Builders of small jigs, dispensers and test stands keep asking us for a ready-made motorised axis that they can bolt in and wire up.
We want to offer them a stepper-driven linear slide module, about 2,000 a year.

1. Stroke: at least 190 mm.
2. Size without the motor's leads: at most 430 mm long, 90 mm wide and 75 mm high. Mass: at most 1.7 kg.
3. Used level, it carries 10 kg centred on its table. It pushes 200 N either way, measured at the table's top face, at up to 80 mm/s.
4. One full motor step (200 a turn) moves the table 0.05 mm or less. Lost motion on reversing is at most 0.15 mm.
5. The drive end takes a standard NEMA 23 stepper: 38.1 mm pilot, four M4 screws on a 47.14 mm square, 6.35 mm shaft standing out 21 mm. The user supplies a 24 V driver, and must be able to change the motor.
6. It bolts to the user's frame from below, and takes the user's tooling on top, with M5 screws at positions that can be shifted.
7. If it is driven into either end by mistake, it must not jam, and must back out under its own power.
8. It works indoors, in a dry room. The user's machine does the guarding.
9. Play from wear can be taken up with hand tools while the slide stays bolted down.
10. It is a middle-priced product: cost counts, but a loose table would come back to us.
11. We are a small machine shop. There is tooling money for one small, simple tool, and one fitter assembles each slide with hand tools.

The designer's answer:

## What 200 N at the table top asks for

The 10 kg payload puts 100 N / 4 = 25 N on each of four guide points. The thrust matters more, because it acts at the table's top while the drive pulls lower down. That couple tips the table, so the lever between top face and drive axis must be short.

At 80 mm/s the useful power is 200 × 0.08 = 16 W. The step limit allows at most 0.05 × 200 = 10 mm of travel per motor turn.

## Choosing guide and drive

| Choice | Options | Outcome |
|---|---|---|
| Guide | Two 8 mm steel rods between the end plates | Under 100 N at mid-span they sag 50 × 308³ / (48 × 206,000 × 201) = 0.7 mm. 12 mm rods still sag 0.15 mm. |
| | Steel rail and ball block | Stiffest, but the dearest, and it still needs a bed beneath |
| | **Plastic V wheels in the bed's own side slots** | The bed is the track and rests on the user's frame. Wear can be adjusted. |
| Drive | Belt on a 20-tooth, 2 mm pulley | 200 N × 6.4 mm = 1.3 N·m, above the motor's 1.1 N·m holding torque; 0.2 mm a step |
| | **8 mm trapezoidal screw** | Fine steps without a reducer |
| Lead | 2 mm | 2,400 rpm at about 36% efficiency: 16 / 0.36 = 44 W, more than the motor gives |
| | 4 mm | 1,200 rpm, about 30 W; workable, but more of the motor's power goes into friction |
| | **8 mm, four starts** | 600 rpm, about 25 W; 0.04 mm a step |
| Screw height | Under the table | At least 35 mm below the top face: 200 × 35 / 60 = 117 N on each wheel |
| | **Through the table** | 13.5 mm below it: 200 × 13.5 / 60 = 45 N |

The steep screw has a price. Its lead angle is atan(8 / (π × 7)) = 20°, well above the friction angle of about 9°, so it does not hold a load without power. The brief asks for level use, so I accept that.

## Fitting the stroke between the plates

The plates stand 308 mm apart. The table takes 60 mm of that and the stop at the motor end 47 mm, which leaves 201 mm of stroke. The journal end, the motor plate and a 54 mm motor bring the length to 20 + 308 + 8 + 54 = 390 mm.

The bed is a 20 × 40 slotted profile. The table is a 30 × 60 slotted profile, 73 mm long, laid across it. The table's two lower slots, 30 mm apart, hold the wheels; its two upper slots take the user's M5 nuts. The wheelbase is therefore only 30 mm.

## Torque from motor to table

At 65% efficiency (greased, friction 0.15), 200 N needs 200 × 0.008 / (2π × 0.65) = 0.39 N·m, or about 0.45 N·m with drag and acceleration. The two lead nuts squeeze the thread between them with about 40 N (estimate), which adds 40 × 0.0035 × (tan 29° − tan 11°) = 0.05 N·m and makes it 0.5 N·m. I estimate that the motor pulls 0.6 N·m at 600 rpm on 24 V, a reserve of one fifth, still to be tested. At a crawl about 0.8 N·m is available, so the slide stalls near 400 N. Every part in the thrust path must survive that.

The screw's root is 5.5 mm. Over 294 mm it buckles at π² × 193,000 × 44.9 / 294² = 990 N.

## Keeping thrust out of the motor

A push toward the motor would move its rotor against a wave washer, and the table with it. So the far plate locates the screw both ways. The screw's shoulder bears on a 635 ball bearing in the plate. A thrust bearing and an M5 lock nut on the outer face take the opposite pull and remove end float.

A rigid sleeve joins screw and motor shaft. A flexible coupling would leave that end of the screw unsupported and call for another bearing. The motor is coupled 0.2 mm off its plate and then drawn home, so the rotor floats off its front stop.

At a 400 N stall the far plate levers about the 0.5 mm chamfer at its lower edge: 400 × 37 / 9.5 = 1,560 N, or 780 N on each of its two M5 screws.

## Wheels that can be tightened in place

Each wheel has an acetal tyre with 45° flanks on two 695 bearings. The front pair stands on plain spacers and is the datum. The rear pair stands on eccentrics, 0.75 mm off centre; 40° of turn moves a wheel 0.75 × sin 40° = 0.48 mm. Eccentric and screw head are hexagons that take thin spanners from the rear, so the user's frame must leave that side open.

## A nut that finds its own centre

Wheels, spacers and seats all have play, so the table may stand about 0.2 mm off the motor's axis (estimate). A nut held in a tight bore would bind. The brass nut's 10.2 mm body therefore lies in a 10.6 mm way, and its flange stands on two sleeves. The screw centres it close to the motor, and its two M3 screws are tightened last. The way frees the nut by only (10.6 − 10.2) / 2 = 0.2 mm, no more than the estimate, so the offset must be measured before the way's size is fixed.

One nut alone has 0.1 mm of axial play, and wear would add to it until the nut was replaced. So an outer nut stands face to face with the first, on two more sleeves and under the same M3 screws. Turned clockwise, as seen from the motor, it moves toward the first until they grip the screw's thread between them. A 2.5 mm key in a spare hole of its flange turns it.

The M3 screws pass through curved slots in the outer flange, which let it turn 54° either way. A four-start thread repeats every 90°, so at least 2 × 54 − 90 = 18° is left for wear: 8 × 18 / 360 = 0.4 mm. At 0.4 N·m the two screws clamp with about 1,300 N. A 400 N stall leaves 900 N of that, which holds 900 × 0.15 × 0.008 = 1.1 N·m by friction, more than the motor's 0.8 N·m.

## Ends of travel that must not jam

At the far end the table meets the flat plate. At the motor end the outer nut would run into the turning coupling, so a fixed bar stops the table 1 mm earlier. The bar butts on the motor plate; its screw only holds it down. Neither stop turns, so the motor should be able to reverse out.

## Pieces the shop can make

| Piece | Material | Process, and what it asks of the shape |
|---|---|---|
| Base | Aluminium 6063-T6 | Stock extruded profile, sawn; only the ends are machined |
| Carriage | Aluminium 6063-T6 | Stock extruded profile, sawn; wheel seats in one set-up, nut seats in the next |
| Far plate, motor plate | Aluminium 6061-T6 | Milled from one common outline; bearing seat or pilot cut in the same set-up as the dowel holes |
| Coupling | Aluminium 6061-T6 | Turned; both bores in one chucking |
| Wheel spacer, 2 | Aluminium 6061-T6 | Turned from bar |
| Wheel eccentric, 2 | Brass C360 | Hexagon bar, turned on two centres |
| End stop | Aluminium 6063-T6 | Sawn flat bar, one hole |
| Carriage cap, 2 | ABS | Injection moulded, the one tool; drafted, 2 mm walls |

Motor, lead screw, both lead nuts and their sleeves, lock nut, wheels, bearings, dowels, slot nuts and screws are bought. The motor's four leads leave its rear cap; no cable moves.

## Building and servicing it

1. Put slot nuts and dowels into the base. Build the carriage with its two nuts loose and its eccentrics open, and roll it on.
2. Set the eccentrics until the wheels just grip. Fit both plates, then the end stop.
3. Wind the screw in through the motor plate and both nuts, with the outer nut set so that its slots leave room to turn it clockwise. Push the coupling on through the plate's 20 mm hole, and tighten its two set screws on the lead screw.
4. Fit the thrust bearing and run up the lock nut until the float is gone.
5. Couple the motor on a 0.2 mm feeler and screw it home.
6. Run the carriage to the end stop and back it off 30 mm. Turn the outer nut clockwise until the play is just gone, hold it there and tighten the two nut screws.

To change the motor, loosen two set screws and take out four M4 screws. The lead screw stays located, and the new motor goes on as in step 5.

To take up wear in the nuts, leave the slide bolted down, loosen the two nut screws half a turn and repeat step 6. Then give each screw in turn fresh thread locker.

## Check against the brief

- **Stroke:** met, 201 mm against 190 mm.
- **Size:** met, 390 × 81 × 66 mm within 430 × 90 × 75 mm.
- **Mass:** 1.5 kg by estimate, inside the limit of 1.7 kg; to be weighed.
- **10 kg and 200 N at 80 mm/s:** to be tested. The worst wheel carries 25 + 45 = 70 N, more than its sideways preload of about 50 N, so one of its flanks can lift; motor torque and tyre pressure are estimates. Before release the motor torque must be measured at 200 N and 80 mm/s, with the play of the nuts taken up. If the table rocks under that load, the wheels must stand further apart.
- **Step:** met, 8 / 200 = 0.04 mm; 0.05 mm is allowed.
- **Lost motion:** to be tested; the outer nut takes up the thread's 0.1 mm of axial play, but what screw, bearings and wheels give under load is not yet known.
- **NEMA 23 face and motor change:** met, with a 38.1 mm pilot, four M4 threads on a 47.14 mm square and a 6.35 mm bore; 21 − 8 − 4 = 9 mm of shaft enters its 10 mm.
- **Movable M5 fixings:** met, four slot nuts below and four on top.
- **Backing out of the ends:** to be tested. The end stop sits 10 mm off centre, over a slot, so a stall also twists the table with 400 × 0.01 = 4 N·m. The test must include 10 kg arriving at 80 mm/s, as load and rotor may strike harder than the stall.
- **Indoor use:** met; screw and carriage are open and rely on the user's guard.
- **Wear adjustment:** met. The wheels are set from the rear with two spanners; the outer nut takes up at least 0.4 mm of wear in the thread, with a key and a ball-end driver.
- **Tight table:** not shown. Wheel, nut and set screws get thread locker, but creep and wear of the preloaded tyres need an endurance run.
- **Price:** not costed; parts and labour must be priced for 2,000 a year.
- **Shop limits:** met, with one small mould and hand assembly. Whether the shop can make the yearly number is open until a first batch is timed.

Trade-offs that I accept:

- The short wheelbase dislikes tall tooling. At 50 mm above the table, 2.7 N·m / 0.0635 m = 43 N loads the wheels as much as 200 N does at the top face.
- There is no brake, so an upright load may sink when power is cut; the instructions must call for level use only.
- There are no limit switches; the controller must keep short of both ends.
- The nut must be aligned again whenever a front wheel has been loosened. About 0.1 mm of misalignment remains at the far end (estimate), and the slender screw bends to follow it.

design.py (build123d, millimetres) builds the pieces and their assembly, and ends with product, the parts list, where each made piece names the folder of its shop programs. Its other words: bodies: what moves as one, the first standing still; joins: how the copies of a body hold; joints: a tree, each at 0 in the pose drawn; stops: copies that meet at the end of a range; couples: gears, screws, belts and cables; cables: drawn only; order: each copy with the way it comes from, and how far; show: about six seconds of the product at work; carries: the load of its use; yearly: how many are made in a year; spec: the ratings, loads, sizes and flows of such a product; lead: screwed in along its way; drives: what moves each axis; tools: tool points with their payload. Part 1 of 2:

FILE: design.py
"""Stepper linear slide DG57T: a NEMA 23 motor turns a Tr8x8 screw, which moves a four-wheeled carriage along a 20 x 40 profile."""
import math

from build123d import *


# ---- Layout: x runs from the far plate's inner face toward the motor, z up from the base's underside
SPAN = 308
AXIS_Z = 37.5
CARRIAGE_X = 164
SHAFT_TURN = -10  # of the set screws from upright
CHAMFER = 0.5
EDGE_BREAK = 0.3
PITCH = {3: 0.5, 4: 0.7, 5: 0.8}  # metric coarse threads
DRILL_POINT = 140

# ---- Base: series 20 profile, slot 6; the two side slots are V tracks
BASE_W, BASE_H, BASE_R = 40, 20, 1.5
BASE_SLOT = dict(mouth=6.2, lip=1.8, room=11, depth=6.1, web=1.5, bevel=0.6, side_bevel=1.3)
BASE_CORE_D = 4.2  # tapping size of M5
BASE_TAP_DEPTH = 15
DIE_R = 0.4  # on the extrusions' sharp corners
DOWEL, DOWEL_INSET, DOWEL_DEPTH = (2.5, 10), 2.3, 6  # two in each end, in the solid upper corners
DOWEL_SEAT_D, DOWEL_HOLE_D = DOWEL[0] - 0.02, DOWEL[0] + 0.02  # reamed: pressed into the base, sliding in the plates
DOWEL_Y, DOWEL_Z = BASE_W / 2 - DOWEL_INSET, BASE_H - DOWEL_INSET

# ---- End plates
PLATE_W, PLATE_H, PLATE_T, PLATE_R = 55, 65, 8, 4
PLATE_HOLE_D, PLATE_CBORE_D, PLATE_CBORE_DEPTH = 5.5, 10, 3
PLATE_SCREW = (5, 16)
PLATE_HOLES = [(side * BASE_H / 2, BASE_H / 2 - AXIS_Z) for side in (-1, 1)]
DOWEL_HOLES = [(side * DOWEL_Y, DOWEL_Z - AXIS_Z) for side in (-1, 1)]
FAR_BEARING = dict(bore=5, outside=19, width=6, ring=9.2)
BEARING_SEAT_D, BEARING_SEAT_DEPTH = FAR_BEARING["outside"] - 0.01, FAR_BEARING["width"]  # fit M7, a light press
BEARING_RELIEF_D, BEARING_RELIEF_DEPTH, JOURNAL_HOLE_D = 16, BEARING_SEAT_DEPTH + 0.3, 6
THRUST_BEARING = dict(bore=5, outside=12, width=4, washer=1.2, ball=2, loose=0.2)  # F5-12M, on the far plate's outer face
SHAFT_HOLE_D = 20
MOTOR_HOLES = 47.14  # NEMA 23 face
PILOT_D, PILOT_DEPTH = 38.1, 2  # NEMA 23 pilot
MOTOR_SCREW = (4, 12)  # length

# ---- Carriage: series 30 profile, slot 8, lying across the base
CARRIAGE_W, CARRIAGE_H, CARRIAGE_L, CARRIAGE_R = 60, 30, 73, 2
CARRIAGE_SLOT = dict(mouth=8.2, lip=2.2, room=16.5, depth=9, web=2.6, bevel=0, side_bevel=0)
CARRIAGE_CORE_D, CORNER_VOID, CORNER_WALL = 6.8, 3.2, 1.8
PEG_HOLE_D, PEG_HOLE_DEPTH = 7, 10  # the core holes' mouths are reamed H7 for the caps
CARRIAGE_GAP = 1  # above the base
CARRIAGE_Z = BASE_H + CARRIAGE_GAP + CARRIAGE_H / 2
BORE_RISE = AXIS_Z - CARRIAGE_Z
SCREW_BORE_D = 10  # breaks through the floor of a top slot for less than half a slot nut's length
NUT_WAY_D, NUT_WAY_DEPTH = 10.6, 12  # clears the lead nut's body, which the lead screw centres
NUT_BORE_D, NUT_BORE_DEPTH = 11.5, 20  # a relief behind the nut's way, open to the other top slot
POCKET_L, POCKET_W, POCKET_R, POCKET_DEPTH = 26, 11.3, 3.2, CARRIAGE_SLOT["depth"]  # room for the nut's flange, which touches none of it
SLEEVE_D, SLEEVE_BORE, SLEEVE_L, SLEEVE_PLAY = 5, 3.2, 5, 0.1  # two stock spacers under each nut's flange
SLEEVE_SEAT_DEPTH = POCKET_DEPTH + 1  # milled below the extruded floor
NUT_SCREW = (3, 30)  # length; they hold both nuts
NUT_X = CARRIAGE_X + CARRIAGE_W / 2 - SLEEVE_SEAT_DEPTH + SLEEVE_L

# ---- Carriage caps
CAP_T, CAP_EDGE_R = 4, 1.5
CAP_WALL, CAP_INSIDE_R, DRAFT = 2, 0.6, 1
PEG_D, PEG_BORE, PEG_L, PEG_SLIT = 6.6, 4.6, 8, 1.2  # slit into two springy halves
RIBS, RIB_D, RIB_ARC, RIB_SEAT_L, RIB_L = 4, PEG_HOLE_D + 0.09, 45, 3, 7  # on the pegs
PRY_W, PRY_H = 10, 1.2  # a notch in the lower rim

# ---- Lead screw and nut: Tr8x8 (P2), right-handed
THREAD_D, THREAD_PITCH, STARTS, FLANK = 8, 2, 4, 15
LEAD = STARTS * THREAD_PITCH
PITCH_D = THREAD_D - THREAD_PITCH / 2
CREST_PLAY, BACKLASH = 0.25, 0.1
SCREW_STEP = 21
JOURNAL_D, JOURNAL_L, JOURNAL_THREAD_L = FAR_BEARING["bore"], 20, 9  # the far end, turned below the root and threaded M5
CREST_D = THREAD_D - 0.05  # slides in the coupling
SCREW_FLAT_R, SCREW_FLAT_L = 3, 5  # under the set screws
NUT_D, NUT_BODY_L, NUT_BOSS_L = 10.2, 10, 1.5  # the stock T8 nut with a trimmed flange
FLANGE_D, FLANGE_FLATS, FLANGE_T, FLANGE_PCD, FLANGE_HOLE_D = 22, 10.5, 3.5, 16, 3.5
OUTER_NUT_X = NUT_X + 2 * FLANGE_T + SLEEVE_L  # face to face with the lead nut, a whole number of pitches from it; drawn with the play still open
OUTER_NUT_TURN = 54  # either way: 90 degrees in all find any nut's thread, and the other 18 take up 0.4 of wear

# ---- Coupling
COUPLING_D, COUPLING_L, COUPLING_GAP = 16.5, 25, 4
COUPLING_X = SPAN - COUPLING_GAP - COUPLING_L
SCREW_SOCKET = 15  # depth of the lead screw's bore
SET_SCREW, SET_SCREW_INSET, SET_SCREW_ROWS = (4, 5), 5, (90, 180)
SCREW_L = COUPLING_X + SCREW_SOCKET  # from the shoulder at the far bearing
THREAD_START = (SHAFT_TURN - NUT_X * 360 / LEAD) % (360 / STARTS)  # of a crest at the shoulder; any angle to the flats serves

# ---- End stop: a flat bar over the base's rear top slot, behind the coupling; it butts on the motor plate
STOP_W, STOP_H, STOP_SCREW, STOP_SCREW_INSET = 10, 5, (5, 10), 14
STOP_MARGIN = 1  # left between the outer nut and the coupling
TRAVEL = (CARRIAGE_W / 2 - CARRIAGE_X, COUPLING_X - STOP_MARGIN - (OUTER_NUT_X + NUT_BODY_L))
STOP_L = SPAN - (CARRIAGE_X + CARRIAGE_W / 2 + TRAVEL[1])

# ---- Wheels: the front pair is fixed, and is the guide's datum; the rear pair is set by eccentrics
WHEEL_BEARING = dict(bore=5, outside=13, width=4, ring=7.6)  # 695, two in a wheel
TYRE_D = 21.5
SHIM_T, TYRE_FLANK, TYRE_RIB_D = 1, 2.2, 11.4
TYRE_W = 2 * WHEEL_BEARING["width"] + SHIM_T
WHEEL_Z = BASE_H / 2
WHEEL_SINK = BASE_SLOT["mouth"] / 2 + BASE_SLOT["side_bevel"] - (TYRE_W / 2 - TYRE_FLANK)  # both flanks lie on the slot's bevels
WHEEL_PRELOAD = 0.05  # 0.02 take up the bearings' play, the rest presses tyre and axle with about 50 N
WHEEL_Y = BASE_W / 2 + TYRE_D / 2 - WHEEL_SINK - WHEEL_PRELOAD
AXLE_SEAT_D, AXLE_SEAT_DEPTH = 13, 1  # H8, bored into the lips of the carriage's lower slots
SPACER_D, SPACER_BORE, SPACER_BREAK, NOSE_D, NOSE_L = AXLE_SEAT_D - 0.03, 5.05, 0.2, 7.5, 0.8
SPACER_L = BASE_H + CARRIAGE_GAP + AXLE_SEAT_DEPTH - (WHEEL_Z + TYRE_W / 2)
ECCENTRICITY, ECCENTRIC_FLATS, COLLAR_L = 0.75, 13, 1.5  # 40 degrees either way move the wheel 0.5, within the slot nut's side play
WHEEL_SCREW = (5, 22)  # hexagon head, for a spanner from the side

# ---- Slot nuts, M5
SLOT_NUT_THREAD = 5
NUT_8 = dict(length=10, width=15.6, height=6, tongue=7.8, rise=0.8, bevel=3.9)  # under the lips
NUT_6 = dict(length=10, width=10, height=3.6, tongue=5.8, rise=1, bevel=2.2)
TABLE_NUTS_Y = (31.3, 21)
BASE_NUTS_X = (40, SPAN - 40)

# ---- Motor: NEMA 23, z along the shaft from the mounting face
MOTOR_W, MOTOR_R, FLUTE_R, FLUTE_EDGE_R = 56.4, 3, 5, 1.5
MOTOR_FLANGE_T, FRONT_CAP_L, STACK_L, REAR_CAP_L = 5, 10, 28, 16
NOTCH_W, NOTCH_DEPTH, NOTCH_PITCH = 4, 2, 32  # cast into the flange's front and rear edges
MOTOR_L = FRONT_CAP_L + STACK_L + REAR_CAP_L
MOTOR_X = SPAN + PLATE_T
MOTOR_PILOT_H, PILOT_PLAY, MOTOR_HOLE_D = 1.6, 0.04, 5
SHAFT_D = 6.35
SHAFT_L, SHAFT_FLAT, SHAFT_FLAT_L = 21, 5.8, 15
MOTOR_BEARING = dict(bore=8, outside=22, width=7, ring=12.5)  # 608
MOTOR_WALL, BOSS_D, SHAFT_WAY_D, RING_RELIEF_D = 3, 26, 9, 18
TIE_SCREW, TIE_X, TIE_Y, TIE_HOLE_D, TIE_CBORE_D = (3, 45), 24.3, 14.2, 3.2, 5.8
TIES = [(TIE_X, TIE_Y), (-TIE_Y, TIE_X), (-TIE_X, -TIE_Y), (TIE_Y, -TIE_X)]
ROTOR_D, ROTOR_HALF_L, ROTOR_GAP, ROTOR_TEETH, AIR_GAP = 35, 13, 1, 50, 0.1
MAGNET_D, MAGNET_T, TOOTH_GAP, TOOTH_DEPTH = 28, 3, 1.2, 0.9
ROTOR_SPACER_D, ROTOR_SPACER_L, WAVE_WASHER_T = 11, 2.5, 1.5
ROTOR_FLOAT = 0.2  # the screw holds the rotor so far off its front stop, against the wave washer
POLES, POLE_TEETH, POLE_W, SHOE_R, SHOE_GAP, YOKE_R = 8, 6, 6, 19.7, 1.8, 24
LINER, COIL_BUILD, BOBBIN_H, BOBBIN_W = 0.5, 4.3, 5.5, 13
BOARD_T, BOARD_W, BOARD_INNER_R, PAD_L, PAD_T = 1.2, 26, 14, 4, 0.2
GROMMET_W, GROMMET_H, GROMMET_LIP = 12, 4.4, 0.8
LEADS, WIRE_D, WIRE_PITCH, CORE_D, STRIPPED = 4, 1.6, 2.4, 0.8, 5
STACK_MID = -FRONT_CAP_L - STACK_L / 2
BEARING_OFFSET = ROTOR_GAP / 2 + ROTOR_HALF_L + ROTOR_SPACER_L  # from the stack's middle to each bearing
BEARING_FLOOR = BEARING_OFFSET + MOTOR_BEARING["width"]
BOARD_Z = STACK_MID - STACK_L / 2 - BOBBIN_H - BOARD_T
WIRE_Z = BOARD_Z - PAD_T - WIRE_D / 2
PAD_Y = -(BOARD_INNER_R + YOKE_R) / 2

ON_END = (Align.CENTER, Align.CENTER, Align.MIN)
HANGING = (Align.CENTER, Align.CENTER, Align.MAX)


def lean(height):
    """How far a drafted wall falls back over that height."""
    return height * math.tan(math.radians(DRAFT))


def polar(radius, angle):
    return radius * math.cos(math.radians(angle)), radius * math.sin(math.radians(angle))


# ================================================================ Profiles
def slot_knee(cell, slot):
    """Where a slot's wall turns into the diagonal web, and half the width of its floor."""
    shift = slot["web"] / math.sqrt(2)
    return slot["room"] / 2 + shift, cell / 2 - slot["depth"] - shift


def profile_section(cell, corner_r, slot, core_d):
    """A slotted profile of two square cells side by side: six T-slots, two core holes and a middle void."""
    face, floor = cell / 2, cell / 2 - slot["depth"]
    mouth, room, under_lip = slot["mouth"] / 2, slot["room"] / 2, cell / 2 - slot["lip"]
    knee, floor_half = slot_knee(cell, slot)
    void = [(face - floor, floor_half), (face - knee, room), (face - knee, under_lip)]
    void += [(-x, y) for x, y in void[::-1]]

    def t_slot(bevel):
        lip = [(mouth + bevel, face), (mouth, face - bevel)] if bevel else [(mouth, face)]
        wall = [*lip, (mouth, under_lip), (room, under_lip), (room, knee), (floor_half, floor)]
        return [*wall[::-1], *[(-x, y) for x, y in wall]]

    def at_corner(v):
        return abs(v.X) > cell - 0.01 and abs(v.Y) > face - 0.01

    def on_bevel(v):
        return slot["bevel"] > 0 and min(face - abs(v.Y), cell - abs(v.X)) < slot["side_bevel"] + 0.01

    with BuildSketch() as section:
        Rectangle(2 * cell, cell)
        for side in (-1, 1):
            for turn, bevel in ((0, slot["bevel"]), (180, slot["bevel"]), (-90 * side, slot["side_bevel"])):
                with Locations(Location((side * face, 0), turn)):
                    Polygon(*t_slot(bevel), align=None, mode=Mode.SUBTRACT)
        Polygon(*void, *[(-x, -y) for x, y in void], align=None, mode=Mode.SUBTRACT)
        fillet([v for v in section.vertices() if not at_corner(v) and not on_bevel(v)], DIE_R)
        fillet(section.vertices().filter_by(at_corner), corner_r)
        with GridLocations(cell, 0, 2, 1):
            Circle(core_d / 2, mode=Mode.SUBTRACT)
    return section.sketch


def base_section():
    return profile_section(BASE_H, BASE_R, BASE_SLOT, BASE_CORE_D)


def carriage_section():
    profile = profile_section(CARRIAGE_H, CARRIAGE_R, CARRIAGE_SLOT, CARRIAGE_CORE_D)
    inset = 2 * CORNER_WALL + CORNER_VOID
    with BuildSketch() as section:
        add(profile)
        with GridLocations(CARRIAGE_W - inset, CARRIAGE_H - inset, 2, 2):
            RectangleRounded(CORNER_VOID, CORNER_VOID, 2 * DIE_R, mode=Mode.SUBTRACT)
    return section.sketch


def make_base():
    """The bed and the wheels' track, along z. Each end has two M5 threads, and two dowel seats that are placed from the front V track."""
    section = base_section()
    with BuildPart() as base:
        extrude(section, SPAN)
        for end in (Plane.XY.offset(SPAN), Rot(0, 180, 0)):
            with Locations(end):
                with GridLocations(BASE_H, 0, 2, 1):
                    CounterSinkHole(PLATE_SCREW[0] / 2, PLATE_SCREW[0] / 2 + EDGE_BREAK, BASE_TAP_DEPTH, 90)
                with Locations((0, DOWEL_Z - BASE_H / 2)), GridLocations(2 * DOWEL_Y, 0, 2, 1):
                    CounterSinkHole(DOWEL_SEAT_D / 2, DOWEL_SEAT_D / 2 + EDGE_BREAK, DOWEL_DEPTH, 90)
    return base.part


def make_end_stop():
    """Lies on z = 0 and butts on the motor plate at x = 0; the screw only holds it down."""
    with BuildPart() as stop:
        Box(STOP_L, STOP_W, STOP_H, align=(Align.MAX, Align.CENTER, Align.MIN))
        with Locations((-STOP_SCREW_INSET, 0, STOP_H)):
            CounterSinkHole(PLATE_HOLE_D / 2, PLATE_HOLE_D / 2 + EDGE_BREAK, counter_sink_angle=90)
    return stop.part


def axle_seats():
    """Along the travel, and toward the front: the two fixed seats, then the two of the eccentrics."""
    return [(side * (CARRIAGE_H / 2 + offset), across) for offset, across in ((0, WHEEL_Y), (ECCENTRICITY, -WHEEL_Y)) for side in (-1, 1)]


def make_carriage():
    """The table, extruded along z. The screw crosses it along x, the nut is sunk into its +x side, and the wheels' four seats are in its -y side."""
    section = carriage_section()
    side = Plane(origin=(CARRIAGE_W / 2, BORE_RISE, 0), x_dir=(0, 0, -1), z_dir=(1, 0, 0))
    underside = Plane.XZ.offset(CARRIAGE_H / 2)
    with BuildPart() as carriage:
        extrude(section, CARRIAGE_L / 2, both=True)
        with BuildSketch(side):
            RectangleRounded(POCKET_L, POCKET_W, POCKET_R)
        extrude(amount=-POCKET_DEPTH, mode=Mode.SUBTRACT)
        with BuildSketch(side):
            RectangleRounded(POCKET_L + 2 * CHAMFER, POCKET_W + 2 * CHAMFER, POCKET_R + CHAMFER)
        extrude(amount=-2 * CHAMFER, taper=45, mode=Mode.SUBTRACT)
        with BuildSketch(side):
            SlotCenterToCenter(FLANGE_PCD, SLEEVE_D + SLEEVE_PLAY)
        extrude(amount=-SLEEVE_SEAT_DEPTH, mode=Mode.SUBTRACT)
        with Locations(side):
            Hole(SCREW_BORE_D / 2, CARRIAGE_W)
            with Locations((0, 0, -POCKET_DEPTH)):
                CounterSinkHole(NUT_WAY_D / 2, NUT_WAY_D / 2 + EDGE_BREAK, NUT_WAY_DEPTH - POCKET_DEPTH, 90)
            with Locations((0, 0, -NUT_WAY_DEPTH)):
                Cylinder(NUT_BORE_D / 2, NUT_BORE_DEPTH - NUT_WAY_DEPTH, align=HANGING, mode=Mode.SUBTRACT)
            with GridLocations(FLANGE_PCD, 0, 2, 1):
                Cylinder(NUT_SCREW[0] / 2, CARRIAGE_W / 2, align=HANGING, mode=Mode.SUBTRACT)
        with Locations(underside), Locations(*axle_seats()):
            Cylinder(AXLE_SEAT_D / 2, AXLE_SEAT_DEPTH, align=HANGING, mode=Mode.SUBTRACT)
            Cone(AXLE_SEAT_D / 2 - EDGE_BREAK, AXLE_SEAT_D / 2 + EDGE_BREAK, 2 * EDGE_BREAK, align=HANGING, mode=Mode.SUBTRACT)
        for end in (Pos(0, 0, CARRIAGE_L / 2), Location((0, 0, -CARRIAGE_L / 2), (180, 0, 0))):
            with Locations(end), GridLocations(CARRIAGE_H, 0, 2, 1):
                CounterSinkHole(PEG_HOLE_D / 2, PEG_HOLE_D / 2 + CHAMFER, PEG_HOLE_DEPTH, 90)
    return carriage.part


# ================================================================ End plates
def plate_blank():
    """What both plates share. The origin is on the screw's axis, the inner face on z = 0, y is up."""
    with BuildPart() as plate:
        with BuildSketch(), Locations((0, PLATE_H / 2 - AXIS_Z)):
            RectangleRounded(PLATE_W, PLATE_H, PLATE_R)
        extrude(amount=-PLATE_T)
        chamfer(plate.edges().filter_by(Axis.Z, reverse=True), CHAMFER)
        with Locations(*DOWEL_HOLES):
            CounterSinkHole(DOWEL_HOLE_D / 2, DOWEL_HOLE_D / 2 + EDGE_BREAK, PLATE_T, 90)
        with Locations(*[Location((x, y, -PLATE_T), (180, 0, 0)) for x, y in PLATE_HOLES]):
            CounterBoreHole(PLATE_HOLE_D / 2, PLATE_CBORE_D / 2, PLATE_CBORE_DEPTH, PLATE_T)
    return plate.part


def rim(part, d, z):
    """The circular edge of that diameter, on the axis, at that height."""
    return [e for e in part.edges().filter_by(GeomType.CIRCLE) if abs(e.radius - d / 2) < 0.001 and (e.arc_center - Vector(0, 0, z)).length < 0.001]


def make_far_plate():
    """Locates the screw: the 635 bearing in its seat takes thrust toward the plate, the thrust bearing on its outer face the opposite."""
    blank = plate_blank()
    with BuildPart() as plate:
        add(blank)
        CounterBoreHole(JOURNAL_HOLE_D / 2, BEARING_RELIEF_D / 2, BEARING_RELIEF_DEPTH, PLATE_T)
        Hole(BEARING_SEAT_D / 2, BEARING_SEAT_DEPTH)
        chamfer(rim(plate, BEARING_SEAT_D, 0), EDGE_BREAK)
    return plate.part


def make_motor_plate():
    """Its outer face takes a NEMA 23 flange: pilot H8 and four M4."""
    blank = plate_blank()
    with BuildPart() as plate:
        add(blank)
        with Locations(Location((0, 0, -PLATE_T), (180, 0, 0))):
            CounterBoreHole(SHAFT_HOLE_D / 2, PILOT_D / 2, PILOT_DEPTH, PLATE_T)
        with GridLocations(MOTOR_HOLES, MOTOR_HOLES, 2, 2):
            Hole(MOTOR_SCREW[0] / 2)
        chamfer(rim(plate, PILOT_D, -PLATE_T) + rim(plate, SHAFT_HOLE_D, 0), EDGE_BREAK)
    return plate.part


# ================================================================ Carriage fittings
def cap_outside():
    with BuildPart() as block:
        with BuildSketch():
            RectangleRounded(CARRIAGE_W, CARRIAGE_H, CARRIAGE_R)
        extrude(amount=CAP_T, taper=DRAFT)
        fillet(block.edges().group_by(Axis.Z)[-1], CAP_EDGE_R)
    return block.part


def make_carriage_cap():
    """A hollow cap that closes the slots. Its rim is on z = 0, and two slit, ribbed pegs press into the core holes; it is prised off at the notch."""
    hollow, outside = CAP_T - CAP_WALL, cap_outside()
    with BuildPart() as cap:
        add(outside)
        with BuildSketch(), Locations((0, -CARRIAGE_H / 2)):
            Rectangle(PRY_W, 4 * CAP_WALL)
        extrude(amount=PRY_H, taper=3 * DRAFT, mode=Mode.SUBTRACT)
        with BuildPart(mode=Mode.SUBTRACT) as room:
            with BuildSketch():
                RectangleRounded(CARRIAGE_W - 2 * CAP_WALL, CARRIAGE_H - 2 * CAP_WALL, 2 * CAP_INSIDE_R)
            extrude(amount=hollow, taper=DRAFT)
            fillet(room.edges().group_by(Axis.Z)[-1], CAP_INSIDE_R)
        with BuildPart(mode=Mode.PRIVATE) as peg:
            with BuildSketch(Plane.XZ):
                Polygon((RIB_D / 2 + lean(hollow), hollow), (PEG_BORE / 2 - lean(PEG_L + hollow), hollow), (PEG_BORE / 2, -PEG_L),
                        (PEG_D / 2 - CHAMFER, -PEG_L), (PEG_D / 2 - lean(RIB_L), -RIB_L), (PEG_D / 2, 0), (RIB_D / 2, 0), align=None)
            revolve(axis=Axis.Z)
            with BuildPart(mode=Mode.PRIVATE) as rib:
                with BuildSketch(Plane.XZ):
                    Polygon((PEG_D / 2 - CHAMFER, 0), (PEG_D / 2 - CHAMFER, -RIB_L), (RIB_D / 2, -RIB_SEAT_L), (RIB_D / 2, 0), align=None)
                revolve(axis=Axis.Z, revolution_arc=RIB_ARC)
            with PolarLocations(0, RIBS, 180 / RIBS - RIB_ARC / 2):
                add(rib.part)
            with BuildSketch(Plane.XZ) as slit:
                root, mouth = hollow - 1.5 * CAP_INSIDE_R, PEG_SLIT / 2 + lean(PEG_L)
                Polygon((mouth, -PEG_L), (PEG_SLIT / 2, root), (-PEG_SLIT / 2, root), (-mouth, -PEG_L), align=None)
                fillet(slit.vertices().group_by(Axis.Y)[-1], 0.4 * PEG_SLIT)
            extrude(amount=RIB_D, both=True, mode=Mode.SUBTRACT)
        with GridLocations(CARRIAGE_H, 0, 2, 1):
            add(peg.part)
        fillet(cap.edges().filter_by(GeomType.CIRCLE).filter_by_position(Axis.Z, hollow - 0.01, hollow + 0.01).filter_by(lambda e: e.is_closed), CAP_INSIDE_R)
    return cap.part


def make_wheel_tyre():
    """The rim of the bought V wheel: a rib parts its two bearings, and the 45 degree flanks run in the base's V track."""
    rim_r, seat_r, side = TYRE_D / 2, WHEEL_BEARING["outside"] / 2, TYRE_W / 2
    half = [(rim_r, side - TYRE_FLANK), (rim_r - TYRE_FLANK, side), (seat_r + EDGE_BREAK, side), (seat_r, side - EDGE_BREAK), (seat_r, SHIM_T / 2), (TYRE_RIB_D / 2, SHIM_T / 2)]
    with BuildPart() as tyre:
        with BuildSketch(Plane.XZ):
            Polygon(*half, *[(r, -z) for r, z in half[::-1]], align=None)
        revolve(axis=Axis.Z)
    return tyre.part


def make_wheel_spacer():
    """Of a fixed wheel. The nose bears on the bearing's inner ring, and the body stands in its seat in the carriage."""
    with BuildPart() as spacer:
        Cylinder(NOSE_D / 2, NOSE_L, align=ON_END)
        with Locations((0, 0, NOSE_L)):
            Cylinder(SPACER_D / 2, SPACER_L - NOSE_L, align=ON_END)
        chamfer(rim(spacer, SPACER_D, NOSE_L) + rim(spacer, SPACER_D, SPACER_L), SPACER_BREAK)
        Hole(SPACER_BORE / 2)
        chamfer(rim(spacer, SPACER_BORE, 0) + rim(spacer, SPACER_BORE, SPACER_L), EDGE_BREAK)
    return spacer.part


def make_wheel_eccentric():
    """Of an adjustable wheel. The collar turns in its seat in the carriage, by a spanner on the hexagon; nose and bore are off centre toward -x."""
    with BuildPart() as eccentric:
        with BuildSketch(Plane.XY.offset(NOSE_L)):
            RegularPolygon(ECCENTRIC_FLATS / 2, 6, major_radius=False)
        extrude(amount=SPACER_L - NOSE_L - COLLAR_L)
        with Locations((0, 0, SPACER_L)):
            Cylinder(SPACER_D / 2, COLLAR_L, align=HANGING)
        chamfer(rim(eccentric, SPACER_D, SPACER_L), SPACER_BREAK)
        with Locations((-ECCENTRICITY, 0, 0)):
            Cylinder(NOSE_D / 2, NOSE_L, align=ON_END)
        with Locations(Location((-ECCENTRICITY, 0, 0), (180, 0, 0))):
            CounterSinkHole(SPACER_BORE / 2, SPACER_BORE / 2 + EDGE_BREAK, SPACER_L, 90)
    return eccentric.part


# ================================================================ Screw drive
def thread_section(root_r, crest_r, width):
    """The cut square to the axis through a trapezoidal thread that is so wide at the pitch diameter."""
    half = lambda r: (width / 2 - (r - PITCH_D / 2) * math.tan(math.radians(FLANK))) * 360 / LEAD
    radii = [root_r + (crest_r - root_r) * k / 4 for k in range(5)]
    step = 360 / STARTS
    with BuildSketch() as section:
        with BuildLine():
            for at in [k * step for k in range(STARTS)]:
                Spline(*[polar(r, at - half(r)) for r in radii])
                ThreePointArc(*[polar(crest_r, at + k * half(crest_r)) for k in (-1, 0, 1)])
                Spline(*[polar(r, at + half(r)) for r in radii[::-1]])
                ThreePointArc(polar(root_r, at + half(root_r)), polar(root_r, at + step / 2), polar(root_r, at + step - half(root_r)))
        make_face()
    return section.sketch.face()


def twisted(section, length):
    return Solid.extrude_linear_with_rotation(section, (0, 0, 0), (0, 0, length), 360 * length / LEAD)


def make_lead_screw():
    """Rolled Tr8x8 (P2), from its shoulder on z = 0. It comes with its ends machined: the journal, and a sunk flat for each set screw."""
    count = round(SCREW_L / SCREW_STEP)
    step = SCREW_L / count
    section = thread_section((THREAD_D - THREAD_PITCH) / 2 - CREST_PLAY, CREST_D / 2, (THREAD_PITCH - BACKLASH) / 2)
    piece = twisted(section.rotate(Axis.Z, THREAD_START), step)
    ends = piece.faces().filter_by(GeomType.PLANE).sort_by(Axis.Z)
    flanks = [face for face in piece.faces() if face not in ends]
    places = [Pos(0, 0, k * step) * Rot(0, 0, 360 * k * step / LEAD) for k in range(count)]
    journal = shank(JOURNAL_D, JOURNAL_L)
    with BuildPart() as screw:
        add(Solid(Shell([ends[0], *[place * face for place in places for face in flanks], places[-1] * ends[-1]])))
        with BuildSketch(Plane.XZ):
            for z, way in ((0, 1), (SCREW_L, -1)):
                corners = [(-2 * CHAMFER, -CHAMFER), (CHAMFER, -CHAMFER), (CHAMFER, 2 * CHAMFER)]
                Polygon(*[(CREST_D / 2 + r, z + way * h) for r, h in corners[::way]], align=None)
        revolve(axis=Axis.Z, mode=Mode.SUBTRACT)
        add(journal)
        for row in SET_SCREW_ROWS:
            with Locations(Location((*polar(SCREW_FLAT_R, row), SCREW_L - SCREW_SOCKET + SET_SCREW_INSET), (0, 0, row))):
                Box(THREAD_D, THREAD_D, SCREW_FLAT_L, align=(Align.MIN, Align.CENTER, Align.CENTER), mode=Mode.SUBTRACT)
    return screw.part


def flange_slot():
    """The outer nut's curved slot on +x, in which it turns about its screw."""
    middle, half, turn = FLANGE_PCD / 2, FLANGE_HOLE_D / 2, OUTER_NUT_TURN
    inner, outer = middle - half, middle + half
    tip_r, tip = math.hypot(middle, half), turn + math.degrees(math.atan2(half, middle))
    with BuildSketch() as slot:
        with BuildLine():
            ThreePointArc(polar(outer, -turn), polar(outer, 0), polar(outer, turn))
            ThreePointArc(polar(outer, turn), polar(tip_r, tip), polar(inner, turn))
            ThreePointArc(polar(inner, turn), polar(inner, 0), polar(inner, -turn))
            ThreePointArc(polar(inner, -turn), polar(tip_r, -tip), polar(outer, -turn))
        make_face()
    return slot.sketch


def make_lead_nut(outer=False):
    """The stock nut for Tr8x8 (P2), with a trimmed flange; the outer nut's is round and slotted, with two holes for a key that turns it.
    The flange's seat is on z = 0, where a groove of the thread crosses +x."""
    slot = flange_slot()
    bore_r = (THREAD_D - THREAD_PITCH) / 2
    groove = twisted(thread_section(bore_r, THREAD_D / 2 + CREST_PLAY, (THREAD_PITCH + BACKLASH) / 2), 3 * LEAD)
    top = FLANGE_T + NUT_BOSS_L
    with BuildPart() as nut:
        with Locations((0, 0, -NUT_BODY_L)):
            Cylinder(NUT_D / 2, NUT_BODY_L + top, align=ON_END)
        Cylinder(FLANGE_D / 2, FLANGE_T, align=ON_END)
        chamfer(rim(nut, FLANGE_D, 0) + rim(nut, FLANGE_D, FLANGE_T) + rim(nut, NUT_D, -NUT_BODY_L) + rim(nut, NUT_D, top), EDGE_BREAK)
        if outer:
            for side in (0, 180):
                extrude(Rot(0, 0, side) * slot, 2 * FLANGE_T, both=True, mode=Mode.SUBTRACT)
            with GridLocations(0, FLANGE_PCD, 1, 2):
                Hole(FLANGE_HOLE_D / 2)
        else:
            Box(2 * FLANGE_D, FLANGE_FLATS, 2 * FLANGE_D, mode=Mode.INTERSECT)
            with GridLocations(FLANGE_PCD, 0, 2, 1):
                Hole(FLANGE_HOLE_D / 2)
        with Locations((0, 0, top), Location((0, 0, -NUT_BODY_L), (180, 0, 0))):
            Cone(bore_r - CHAMFER, bore_r + CHAMFER, 2 * CHAMFER, align=HANGING, mode=Mode.SUBTRACT)
        with Locations((0, 0, -2 * LEAD)):
            add(groove, mode=Mode.SUBTRACT)
    return nut.part


def set_screw_places(z):
    """Frames on the coupling's axis whose z points out through each set screw's hole."""
    return [Plane(origin=(0, 0, z), z_dir=(*polar(1, row), 0)).location for row in SET_SCREW_ROWS]


def make_coupling():
    """A rigid sleeve: the lead screw enters at z = 0, the NEMA 23 shaft at the other end; both bores are H7."""
    with BuildPart() as coupling:
        Cylinder(COUPLING_D / 2, COUPLING_L, align=ON_END)
        Hole(SHAFT_D / 2)
        Cylinder(THREAD_D / 2, SCREW_SOCKET, align=ON_END, mode=Mode.SUBTRACT)
        chamfer(coupling.edges().group_by(Axis.Z)[0] + coupling.edges().group_by(Axis.Z)[-1], CHAMFER)
        with Locations(*set_screw_places(SET_SCREW_INSET), *set_screw_places(COUPLING_L - SET_SCREW_INSET)):
            Cylinder(SET_SCREW[0] / 2, COUPLING_D, align=ON_END, mode=Mode.SUBTRACT)
    return coupling.part


# ================================================================ Standard parts
def ball_track(size):
    """The radius on which a bearing's balls run, their diameter, and the outer ring's bore."""
    ring_bore = size["outside"] - 0.75 * (size["ring"] - size["bore"])
    return (ring_bore + size["ring"]) / 4, (ring_bore - size["ring"]) / 2 + 0.8, ring_bore


def make_inner_ring(size, play=0.02):
    track_r, ball_d, _ = ball_track(size)
    with BuildPart() as ring:
        Cylinder(size["ring"] / 2, size["width"], align=ON_END)
        Hole(size["bore"] / 2)
        with Locations((0, 0, size["width"] / 2)):
            Torus(track_r, ball_d / 2 + play, mode=Mode.SUBTRACT)
    return ring.part


def make_outer_ring(size, balls=8, shield_gap=0.1):
    """With its two shields and its balls."""
    # The cage is left out, and the balls are one with the ring
    track_r, ball_d, ring_bore = ball_track(size)
    with BuildPart() as ring:
        Cylinder(size["outside"] / 2, size["width"], align=ON_END)
        fillet(ring.edges().filter_by(GeomType.CIRCLE), EDGE_BREAK)
        Hole(size["ring"] / 2 + shield_gap)
        with Locations((0, 0, 0), (0, 0, size["width"])):
            Cylinder(ring_bore / 2, 2 * EDGE_BREAK, mode=Mode.SUBTRACT)
        with Locations((0, 0, size["width"] / 2)):
            Cylinder(ring_bore / 2, ball_d + 2 * shield_gap, mode=Mode.SUBTRACT)
            with PolarLocations(track_r, balls, 180 / balls):
                Sphere(ball_d / 2, rotation=(0, 0, 180))
    return ring.part


def make_thrust_housing_washer(size, play=0.01):
    """The fixed race of a thrust ball bearing, from z = 0."""
    with BuildPart() as washer:
        Cylinder(size["outside"] / 2, size["washer"], align=ON_END)
        Hole((size["bore"] + size["loose"]) / 2)
        with Locations((0, 0, size["width"] / 2)):
            Torus((size["outside"] + size["bore"]) / 4, size["ball"] / 2 + play, mode=Mode.SUBTRACT)
    return washer.part


def make_thrust_shaft_washer(size):
    """The turning race, with the ball set."""
    # The balls and their cage are drawn as one ring, which is one with the washer
    with BuildPart() as washer:
        with Locations((0, 0, size["width"])):
            Cylinder((size["outside"] - size["loose"]) / 2, size["washer"], align=HANGING)
        Hole(size["bore"] / 2)
        with Locations((0, 0, size["width"] / 2)):
            Torus((size["outside"] + size["bore"]) / 4, size["ball"] / 2)
    return washer.part


def shank(d, length):
    with BuildPart() as rod:
        Cylinder(d / 2, length, align=HANGING)
        chamfer(rod.edges().group_by(Axis.Z)[0], 0.12 * d)
    return rod.part


def socket(top, key, depth):
    with BuildPart() as hexagon:
        with BuildSketch(Plane.XY.offset(top)):
            RegularPolygon(key / 2, 6, major_radius=False)
        extrude(amount=-depth)
    return hexagon.part


CAP_HEADS = {3: (5.5, 2.5), 4: (7, 3), 5: (8.5, 4)}  # ISO 4762: head and key


def make_cap_screw(d, length):
    head_d, key = CAP_HEADS[d]
    rod, hexagon = shank(d, length), socket(d, key, 0.55 * d)
    with BuildPart() as screw:
        Cylinder(head_d / 2, d, align=ON_END)
        chamfer(screw.edges().group_by(Axis.Z)[-1], 0.08 * d)
        add(rod)
        add(hexagon, mode=Mode.SUBTRACT)
    return screw.part


def make_button_screw(d, length, head_d=9.5, head_h=2.75, key=3):
    """ISO 7380."""
    rod, hexagon = shank(d, length), socket(head_h, key, 0.6 * head_h)
    with BuildPart() as screw:
        with BuildSketch(Plane.XZ):
            with BuildLine():
                Polyline((0.2 * head_d, head_h), (0, head_h), (0, 0), (head_d / 2, 0), (head_d / 2, 0.15 * head_h))
                RadiusArc((head_d / 2, 0.15 * head_h), (0.2 * head_d, head_h), -0.6 * head_d)
            make_face()
        revolve(axis=Axis.Z)
        add(rod)
        add(hexagon, mode=Mode.SUBTRACT)
    return screw.part


def spanner_head(flats, height):
    """A hexagon on z = 0, with its corners turned off at both ends."""
    with BuildPart() as head:
        with BuildSketch():
            RegularPolygon(flats / 2, 6, major_radius=False)
        extrude(amount=height)
        with BuildSketch(Plane.XZ):
            Polygon((0, 0), (0.48 * flats, 0), (0.6 * flats, CHAMFER), (0.6 * flats, height - CHAMFER), (0.48 * flats, height), (0, height), align=None)
        revolve(axis=Axis.Z, mode=Mode.INTERSECT)
    return head.part


def make_hex_screw(d, length, flats=8, head_h=3.5):
    """ISO 4017."""
    head, rod = spanner_head(flats, head_h), shank(d, length)
    with BuildPart() as screw:
        add(head)
        add(rod)
    return screw.part


def make_lock_nut(d, flats=8, hexagon_h=4.7, collar_d=7.5, height=6.2):
    """ISO 7040, with a nylon insert."""
    head = spanner_head(flats, hexagon_h)
    with BuildPart() as nut:
        add(head)
        Cylinder(collar_d / 2, height, align=ON_END)
        fillet(nut.edges().group_by(Axis.Z)[-1], CHAMFER)
        Hole(d / 2)
    return nut.part


def make_dowel(d, length):
    """ISO 2338."""
    with BuildPart() as dowel:
        Cylinder(d / 2, length, align=ON_END)
        chamfer(dowel.edges().filter_by(GeomType.CIRCLE), d / 10)
    return dowel.part


def make_set_screw(d, length):
    """ISO 4026."""
    rod, hexagon = shank(d, length), socket(0, d / 2, 0.39 * length)
    with BuildPart() as screw:
        add(rod)
        add(hexagon, mode=Mode.SUBTRACT)
    return screw.part


def make_slot_nut(size):
    """Slides along y. The shoulders are on z = 0, and the tongue stands up between the slot's lips."""
    with BuildPart() as nut:
        Box(size["width"], size["length"], size["height"], align=HANGING)
        chamfer(nut.edges().filter_by(Axis.Y).group_by(Axis.Z)[0], size["bevel"])
        Box(size["tongue"], size["length"], size["rise"], align=ON_END)
        with Locations((0, 0, size["rise"])):
            CounterSinkHole(SLOT_NUT_THREAD / 2, SLOT_NUT_THREAD / 2 + EDGE_BREAK, counter_sink_angle=90)
    return nut.part


# ================================================================ The motor, bought as one unit
def motor_outline():
    """A square whose corners are fluted to clear the mounting screws."""
    with BuildSketch() as outline:
        Rectangle(MOTOR_W, MOTOR_W)
        with GridLocations(MOTOR_HOLES + 2 * FLUTE_R, MOTOR_HOLES + 2 * FLUTE_R, 2, 2):
            RectangleRounded(4 * FLUTE_R, 4 * FLUTE_R, FLUTE_R, mode=Mode.SUBTRACT)
        fillet([v for v in outline.vertices() if max(abs(v.X), abs(v.Y)) > MOTOR_W / 2 - 0.01], FLUTE_EDGE_R)
    return outline.sketch


def coil_slots(liner):
    """The eight rooms between the poles, less a lining of that thickness."""
    yoke = yoke_outline(-liner)
    with BuildSketch() as slots:
        add(yoke)
        Circle(SHOE_R + liner, mode=Mode.SUBTRACT)
        with PolarLocations(YOKE_R, POLES):
            Rectangle(YOKE_R, POLE_W + 2 * liner, mode=Mode.SUBTRACT)
    return slots.sketch


def yoke_outline(grow):
    with BuildSketch() as outline:
        RegularPolygon(YOKE_R + grow, POLES, major_radius=False, rotation=180 / POLES)
    return outline.sketch


def make_motor_front_cap():
    outline, room = motor_outline(), yoke_outline(LINER)
    boss_z = STACK_MID + BEARING_OFFSET
    with BuildPart() as cap:
        extrude(outline, -FRONT_CAP_L)
        with BuildSketch():
            RectangleRounded(MOTOR_W, MOTOR_W, MOTOR_R)
        extrude(amount=-MOTOR_FLANGE_T)
        Cylinder((PILOT_D - PILOT_PLAY) / 2, MOTOR_PILOT_H, align=ON_END)
        chamfer(cap.edges().group_by(Axis.Z)[-1], EDGE_BREAK)
        with GridLocations(MOTOR_W, NOTCH_PITCH, 2, 2):
            Box(2 * NOTCH_DEPTH, NOTCH_W, NOTCH_DEPTH, align=HANGING, mode=Mode.SUBTRACT)
        extrude(Pos(0, 0, -FRONT_CAP_L) * room, FRONT_CAP_L - MOTOR_WALL, mode=Mode.SUBTRACT)
        with Locations((0, 0, boss_z)):
            Cylinder(BOSS_D / 2, -boss_z, align=ON_END)
            Cylinder(MOTOR_BEARING["outside"] / 2, MOTOR_BEARING["width"], align=ON_END, mode=Mode.SUBTRACT)
            Cylinder(RING_RELIEF_D / 2, MOTOR_BEARING["width"] + CHAMFER, align=ON_END, mode=Mode.SUBTRACT)
        Hole(SHAFT_WAY_D / 2)
        with GridLocations(MOTOR_HOLES, MOTOR_HOLES, 2, 2):
            Hole(MOTOR_HOLE_D / 2)
        with Locations(*[(x, y, -FRONT_CAP_L) for x, y in TIES]):
            Cylinder(TIE_SCREW[0] / 2, FRONT_CAP_L - MOTOR_WALL, align=ON_END, mode=Mode.SUBTRACT)
    return cap.part


def make_motor_stator():
    """The laminated stack: eight poles of six teeth."""
    # The sheets are drawn as one block
    outline, slots = motor_outline(), coil_slots(0)
    bore_r, tooth = ROTOR_D / 2 + AIR_GAP, 360 / ROTOR_TEETH
    with BuildPart() as stator:
        with BuildSketch():
            add(outline)
            add(slots, mode=Mode.SUBTRACT)
            Circle(bore_r, mode=Mode.SUBTRACT)
            with PolarLocations(bore_r, POLES, 180 / POLES):
                Rectangle(2 * (SHOE_R - bore_r + LINER), SHOE_GAP, mode=Mode.SUBTRACT)
            gaps = [360 / POLES * pole + tooth * (k + 1 - POLE_TEETH / 2) for pole in range(POLES) for k in range(POLE_TEETH - 1)]
            with Locations(*[Location(polar(bore_r, at), at) for at in gaps]):
                Rectangle(2 * TOOTH_DEPTH, TOOTH_GAP, mode=Mode.SUBTRACT)
            with Locations(*TIES):
                Circle(TIE_HOLE_D / 2, mode=Mode.SUBTRACT)
        extrude(amount=STACK_L / 2, both=True)
    return stator.part


def make_motor_insulator():
    """One of two halves that line the slots and carry the coil heads; z = 0 is the stack's end."""
    slots, lined, outside, inside = coil_slots(0), coil_slots(LINER), yoke_outline(LINER), yoke_outline(-LINER)
    with BuildPart() as insulator:
        with BuildSketch():
            add(outside)
            Circle(SHOE_R - LINER, mode=Mode.SUBTRACT)
        extrude(amount=LINER)
        with BuildSketch():
            add(outside)
            add(inside, mode=Mode.SUBTRACT)
            with PolarLocations(SHOE_R, POLES):
                Rectangle(2 * LINER, BOBBIN_W - 2 * LINER)
        extrude(amount=BOBBIN_H)
        extrude(slots, LINER - STACK_L / 2, dir=(0, 0, 1))
        extrude(lined, STACK_L, both=True, mode=Mode.SUBTRACT)
    return insulator.part


def make_motor_coil():
    """The winding of the pole on +x."""
    # The turns are drawn as one ring, without their ends
    eye_w, eye_l = POLE_W + 2 * LINER, STACK_L + 2 * LINER
    with BuildPart() as coil:
        with BuildSketch(Plane.YZ.offset(SHOE_R + LINER)):
            RectangleRounded(eye_w + 2 * COIL_BUILD, eye_l + 2 * COIL_BUILD, COIL_BUILD)
            Rectangle(eye_w, eye_l, mode=Mode.SUBTRACT)
        extrude(amount=YOKE_R - SHOE_R - 2 * LINER)
    return coil.part


def make_motor_rear_cap():
    outline, room = motor_outline(), yoke_outline(LINER)
    boss_z = STACK_MID - BEARING_OFFSET
    with BuildPart() as cap:
        extrude(Pos(0, 0, -MOTOR_L) * outline, REAR_CAP_L)
        chamfer(cap.edges().group_by(Axis.Z)[0], CHAMFER)
        extrude(Pos(0, 0, MOTOR_WALL - MOTOR_L) * room, REAR_CAP_L, mode=Mode.SUBTRACT)
        with Locations((0, 0, boss_z)):
            Cylinder(BOSS_D / 2, MOTOR_L + boss_z, align=HANGING)
            CounterBoreHole(SHAFT_WAY_D / 2, MOTOR_BEARING["outside"] / 2, MOTOR_BEARING["width"] + WAVE_WASHER_T, REAR_CAP_L)
        with Locations(*[Location((x, y, -MOTOR_L), (180, 0, 0)) for x, y in TIES]):
            CounterBoreHole(TIE_HOLE_D / 2, TIE_CBORE_D / 2, MOTOR_WALL, REAR_CAP_L)
        with BuildSketch(Plane.XZ.offset(YOKE_R)), Locations((0, WIRE_Z)):
            SlotOverall(GROMMET_W, GROMMET_H)
        extrude(amount=MOTOR_W / 2, mode=Mode.SUBTRACT)
    return cap.part


def make_motor_board():
    """Joins the eight coils into two phases, and has a solder pad for each lead."""
    # Its tracks are left out
    outline = yoke_outline(LINER / 2)
    with BuildPart() as board:
        with BuildSketch():
            add(outline)
            with Locations((0, -YOKE_R)):
                Rectangle(BOARD_W, 2 * (YOKE_R - BOARD_INNER_R / 2), mode=Mode.INTERSECT)
            Circle(BOARD_INNER_R, mode=Mode.SUBTRACT)
        extrude(amount=BOARD_T)
        with Locations((0, PAD_Y)), GridLocations(WIRE_PITCH, 0, LEADS, 1):
            Box(WIRE_D, PAD_L, PAD_T, align=HANGING)
    return board.part


def make_motor_grommet():
    """Lines the leads' way through the rear cap's wall; z = 0 is the wall's outside."""
    with BuildPart() as grommet:
        with BuildSketch():
            SlotOverall(GROMMET_W, GROMMET_H)
        extrude(amount=YOKE_R + LINER - MOTOR_W / 2)
        with BuildSketch():
            SlotOverall(GROMMET_W + 2 * GROMMET_LIP, GROMMET_H + 2 * GROMMET_LIP)
        extrude(amount=GROMMET_LIP)
        with GridLocations(WIRE_PITCH, 0, LEADS, 1):
            Hole(WIRE_D / 2 + 0.05)
    return grommet.part


def make_motor_tie_screw(d, length, head_d=5.6, head_h=2.4):
    rod = shank(d, length)
    with BuildPart() as screw:
        Cylinder(head_d / 2, head_h, align=ON_END)
        fillet(screw.edges().group_by(Axis.Z)[-1], head_h / 2)
        with Locations((0, 0, head_h)), PolarLocations(0, 2, angular_range=180):
            Box(d, d / 4, head_h / 2, align=HANGING, mode=Mode.SUBTRACT)
        add(rod)
    return screw.part


def make_motor_shaft():
    """Its flat faces +y."""
    shoulder = STACK_MID + BEARING_FLOOR
    with BuildPart() as shaft:
        with Locations((0, 0, shoulder)):
            Cylinder(MOTOR_BEARING["bore"] / 2, 2 * BEARING_FLOOR, align=HANGING)
            Cylinder(SHAFT_D / 2, SHAFT_L - shoulder, align=ON_END)
        chamfer(shaft.edges().group_by(Axis.Z)[-1], EDGE_BREAK)
        with Locations((0, SHAFT_FLAT, SHAFT_L)):
            Box(SHAFT_D, SHAFT_D, SHAFT_FLAT_L, align=HANGING, mode=Mode.SUBTRACT)
    return shaft.part


def make_motor_rotor_half():
    """Fifty teeth, and a recess for the magnet in the face on z = 0."""
    with BuildPart() as half:
        with BuildSketch():
            Circle(ROTOR_D / 2)
            with PolarLocations(ROTOR_D / 2, ROTOR_TEETH):
                Rectangle(2 * TOOTH_DEPTH, TOOTH_GAP, mode=Mode.SUBTRACT)
        extrude(amount=ROTOR_HALF_L)
        Cylinder(MAGNET_D / 2, MAGNET_T - ROTOR_GAP, mode=Mode.SUBTRACT)
        Hole(MOTOR_BEARING["bore"] / 2)
    return half.part


def make_ring(outside, bore, length):
    """The motor's magnet, spacers and wave washer, the lead nut's sleeves, and the wheels' shims."""
    # The wave washer is drawn flat, at its fitted height
    with BuildPart() as ring:
        Cylinder(outside / 2, length, align=ON_END)
        Hole(bore / 2)
    return ring.part


# ================================================================ Places
def on_axis(x, way=1):
    """On the screw's axis: y up, z along the slide toward the motor (1) or away from it (-1)."""
    return Plane(origin=(x, 0, AXIS_Z), x_dir=(0, way, 0), z_dir=(way, 0, 0)).location

FLIP = Rot(180, 0, 0)
SLOTS_X = [CARRIAGE_X + side * CARRIAGE_H / 2 for side in (-1, 1)]
WHEELS = [(x, side * WHEEL_Y, WHEEL_Z) for side in (-1, 1) for x in SLOTS_X]

if __name__ == "__main__":
    far, near, motor = on_axis(0), on_axis(SPAN, -1), on_axis(MOTOR_X, -1)
    table = Pos(CARRIAGE_X, 0, CARRIAGE_Z) * Rot(90, 0, 0)
    sleeve = on_axis(COUPLING_X) * Rot(0, 0, -SHAFT_TURN)
    stack = motor * Pos(0, 0, STACK_MID)
    floating = stack * Pos(0, 0, -ROTOR_FLOAT)
    rotor = floating * Rot(0, 0, SHAFT_TURN)
    outer_face, stop = on_axis(-PLATE_T, -1), Pos(SPAN, BASE_H / 2, BASE_H)
    axles = [Pos(CARRIAGE_X + x, -front, WHEEL_Z + TYRE_W / 2) for x, front in axle_seats()]
    shaft_r = (SHAFT_FLAT - SHAFT_D / 2, SHAFT_D / 2)

    cap, tyre, spacer, eccentric = make_carriage_cap(), make_wheel_tyre(), make_wheel_spacer(), make_wheel_eccentric()
    wheel_inner, wheel_outer = make_inner_ring(WHEEL_BEARING), make_outer_ring(WHEEL_BEARING)
    nut_8, nut_6 = make_slot_nut(NUT_8), make_slot_nut(NUT_6)
    plate_screw, set_screw = make_button_screw(*PLATE_SCREW), make_set_screw(*SET_SCREW)
    motor_screw, nut_screw, wheel_screw = make_cap_screw(*MOTOR_SCREW), make_cap_screw(*NUT_SCREW), make_hex_screw(*WHEEL_SCREW)
    dowel, nut_sleeve, shim = make_dowel(*DOWEL), make_ring(SLEEVE_D, SLEEVE_BORE, SLEEVE_L), make_ring(NOSE_D, SPACER_BORE, SHIM_T)
    insulator, coil, tie, rotor_half = make_motor_insulator(), make_motor_coil(), make_motor_tie_screw(*TIE_SCREW), make_motor_rotor_half()
    motor_inner, motor_outer = make_inner_ring(MOTOR_BEARING), make_outer_ring(MOTOR_BEARING)
    rotor_spacer = make_ring(ROTOR_SPACER_D, MOTOR_BEARING["bore"], ROTOR_SPACER_L)
    both_ends = (Rot(0, 0, 0), FLIP)

    assembly = Compound(children=[
        far * Pos(0, BASE_H / 2 - AXIS_Z) * make_base(),  # Base-1
        *[Pos(x, side * BASE_H / 2, BASE_SLOT["lip"]) * Rot(180, 0, 90) * nut_6 for x in BASE_NUTS_X for side in (-1, 1)],  # Base nut
        stop * Pos(-STOP_SCREW_INSET, 0, -BASE_SLOT["lip"]) * Rot(0, 0, 90) * nut_6,  # Base nut-5
        stop * make_end_stop(),  # End stop-1
        stop * Pos(-STOP_SCREW_INSET, 0, STOP_H) * make_button_screw(*STOP_SCREW),  # Stop screw-1
        *[end * Pos(x, y, DOWEL_DEPTH - DOWEL[1]) * dowel for end in (far, near) for x, y in DOWEL_HOLES],  # Dowel
        far * make_far_plate(),  # Far plate-1
        near * make_motor_plate(),  # Motor plate-1
        *[end * Pos(x, y, PLATE_CBORE_DEPTH - PLATE_T) * FLIP * plate_screw for end in (far, near) for x, y in PLATE_HOLES],  # Plate screw
        on_axis(-BEARING_SEAT_DEPTH) * make_outer_ring(FAR_BEARING),  # Far bearing outer ring-1
        on_axis(-BEARING_SEAT_DEPTH) * make_inner_ring(FAR_BEARING),  # Far bearing inner ring-1
        outer_face * make_thrust_housing_washer(THRUST_BEARING),  # Thrust housing washer-1
        outer_face * make_thrust_shaft_washer(THRUST_BEARING),  # Thrust shaft washer-1
        outer_face * Pos(0, 0, THRUST_BEARING["width"]) * make_lock_nut(JOURNAL_D),  # Lock nut-1
        far * Rot(0, 0, -SHAFT_TURN) * make_lead_screw(),  # Lead screw-1
        sleeve * make_coupling(),  # Coupling-1
        *[sleeve * place * Pos(0, 0, SCREW_FLAT_R + SET_SCREW[1]) * set_screw for place in set_screw_places(SET_SCREW_INSET)],  # Set screw
        *[sleeve * place * Pos(0, 0, r + SET_SCREW[1]) * set_screw for place, r in zip(set_screw_places(COUPLING_L - SET_SCREW_INSET), shaft_r)],  # Set screw
        table * make_carriage(),  # Carriage-1
        *[table * Rot(0, turn, 0) * Pos(0, 0, CARRIAGE_L / 2) * cap for turn in (0, 180)],  # Carriage cap
        on_axis(NUT_X) * make_lead_nut(),  # Lead nut-1
        on_axis(OUTER_NUT_X, -1) * make_lead_nut(outer=True),  # Outer nut-1
        *[on_axis(x) * Pos(side * FLANGE_PCD / 2, 0) * nut_sleeve for x in (NUT_X - SLEEVE_L, NUT_X + FLANGE_T) for side in (-1, 1)],  # Nut sleeve
        *[on_axis(OUTER_NUT_X) * Pos(side * FLANGE_PCD / 2, 0) * nut_screw for side in (-1, 1)],  # Nut screw
        *[Pos(x, y, CARRIAGE_Z - CARRIAGE_H / 2 + CARRIAGE_SLOT["lip"]) * FLIP * nut_8 for x, y, z in WHEELS],  # Slot nut
        *[Pos(x, y, CARRIAGE_Z + CARRIAGE_H / 2 - CARRIAGE_SLOT["depth"] + NUT_8["height"]) * nut_8 for x in SLOTS_X for y in TABLE_NUTS_Y],  # Slot nut
        *[axle * spacer for axle in axles[:2]],  # Wheel spacer
        *[axle * Rot(0, 0, turn) * eccentric for axle, turn in zip(axles[2:], (180, 0))],  # Wheel eccentric
        *[Pos(at) * end * Pos(0, 0, SHIM_T / 2) * wheel_inner for at in WHEELS for end in both_ends],  # Wheel bearing inner ring
        *[Pos(at) * end * Pos(0, 0, SHIM_T / 2) * wheel_outer for at in WHEELS for end in both_ends],  # Wheel bearing outer ring
        *[Pos(x, y, z - SHIM_T / 2) * shim for x, y, z in WHEELS],  # Wheel shim
        *[Pos(at) * tyre for at in WHEELS],  # Wheel tyre
        *[Pos(x, y, z - TYRE_W / 2) * FLIP * wheel_screw for x, y, z in WHEELS],  # Wheel screw
        *[motor * place * Pos(0, 0, -MOTOR_FLANGE_T) * FLIP * motor_screw for place in GridLocations(MOTOR_HOLES, MOTOR_HOLES, 2, 2)],  # Motor screw
        motor * make_motor_front_cap(),  # Motor front cap-1
        stack * make_motor_stator(),  # Motor stator-1
        motor * make_motor_rear_cap(),  # Motor rear cap-1
        *[stack * end * Pos(0, 0, STACK_L / 2) * insulator for end in both_ends],  # Motor insulator
        *[stack * Rot(0, 0, k * 360 / POLES) * coil for k in range(POLES)],  # Motor coil
        motor * Pos(0, 0, BOARD_Z) * make_motor_board(),  # Motor board-1
        motor * Pos(0, -MOTOR_W / 2, WIRE_Z) * Rot(90, 0, 0) * make_motor_grommet(),  # Motor grommet-1
        *[motor * Pos(x, y, MOTOR_WALL - MOTOR_L) * FLIP * tie for x, y in TIES],  # Motor tie screw
        *[floating * end * Pos(0, 0, BEARING_OFFSET) * motor_outer for end in both_ends],  # Motor bearing outer ring
        floating * FLIP * Pos(0, 0, BEARING_FLOOR) * make_ring(MOTOR_BEARING["outside"] - CHAMFER, RING_RELIEF_D, WAVE_WASHER_T - ROTOR_FLOAT),  # Motor wave washer-1
        rotor * Pos(0, 0, -STACK_MID) * make_motor_shaft(),  # Motor shaft-1
        *[rotor * end * Pos(0, 0, ROTOR_GAP / 2) * rotor_half for end in (Rot(0, 0, 180 / ROTOR_TEETH), FLIP)],  # Motor rotor half
        rotor * Pos(0, 0, -MAGNET_T / 2) * make_ring(MAGNET_D, MOTOR_BEARING["bore"], MAGNET_T),  # Motor magnet-1
        *[rotor * end * Pos(0, 0, BEARING_OFFSET - ROTOR_SPACER_L) * rotor_spacer for end in both_ends],  # Motor spacer
        *[rotor * end * Pos(0, 0, BEARING_OFFSET) * motor_inner for end in both_ends],  # Motor bearing inner ring
    ])


# ================================================================ The product
def copies(name, last, first=1):
    return [f"{name}-{k}" for k in range(first, last + 1)]


def thread(d, start, end, male=False):
    return {"male": male, "d": d, "pitch": PITCH[d], "from": list(start), "to": list(end)}


def slot_nut(name, size, grams):
    return {"bought": name, "material": "steel", "finish": "zinc steel", "grams": grams, "threads": [thread(SLOT_NUT_THREAD, (0, 0, size["rise"]), (0, 0, -size["height"]))]}


def of_bearing(name, grams):
    return {"bought": name, "material": "bearing steel 100Cr6", "finish": "steel", "grams": grams}


def of_wheel(material, finish, grams):
    return {"bought": f"V wheel {TYRE_D} x {TYRE_W} for slot 6, turned acetal on two 695-2Z, bore 5", "material": material, "finish": finish, "grams": grams}


def wheel_rings(ring, wheel):
    return copies(f"Wheel bearing {ring} ring", 2 * wheel, 2 * wheel - 1)


def of_motor(material, finish, grams):
    return {"bought": "stepper motor NEMA 23, 54 long, 1.8 deg, 1.1 N m, 3 A, 4 leads", "material": material, "finish": finish, "grams": grams}


# The four leads hang from their pads through the grommet, lie together to a loose hank, and fan out to stripped ends.
WIRE_X, FLOOR = MOTOR_X - WIRE_Z, WIRE_D / 2 + 0.1
HANK_X, HANK_Y, HANK_START, HANK_STEP = MOTOR_X + 45, -79, 40, -60
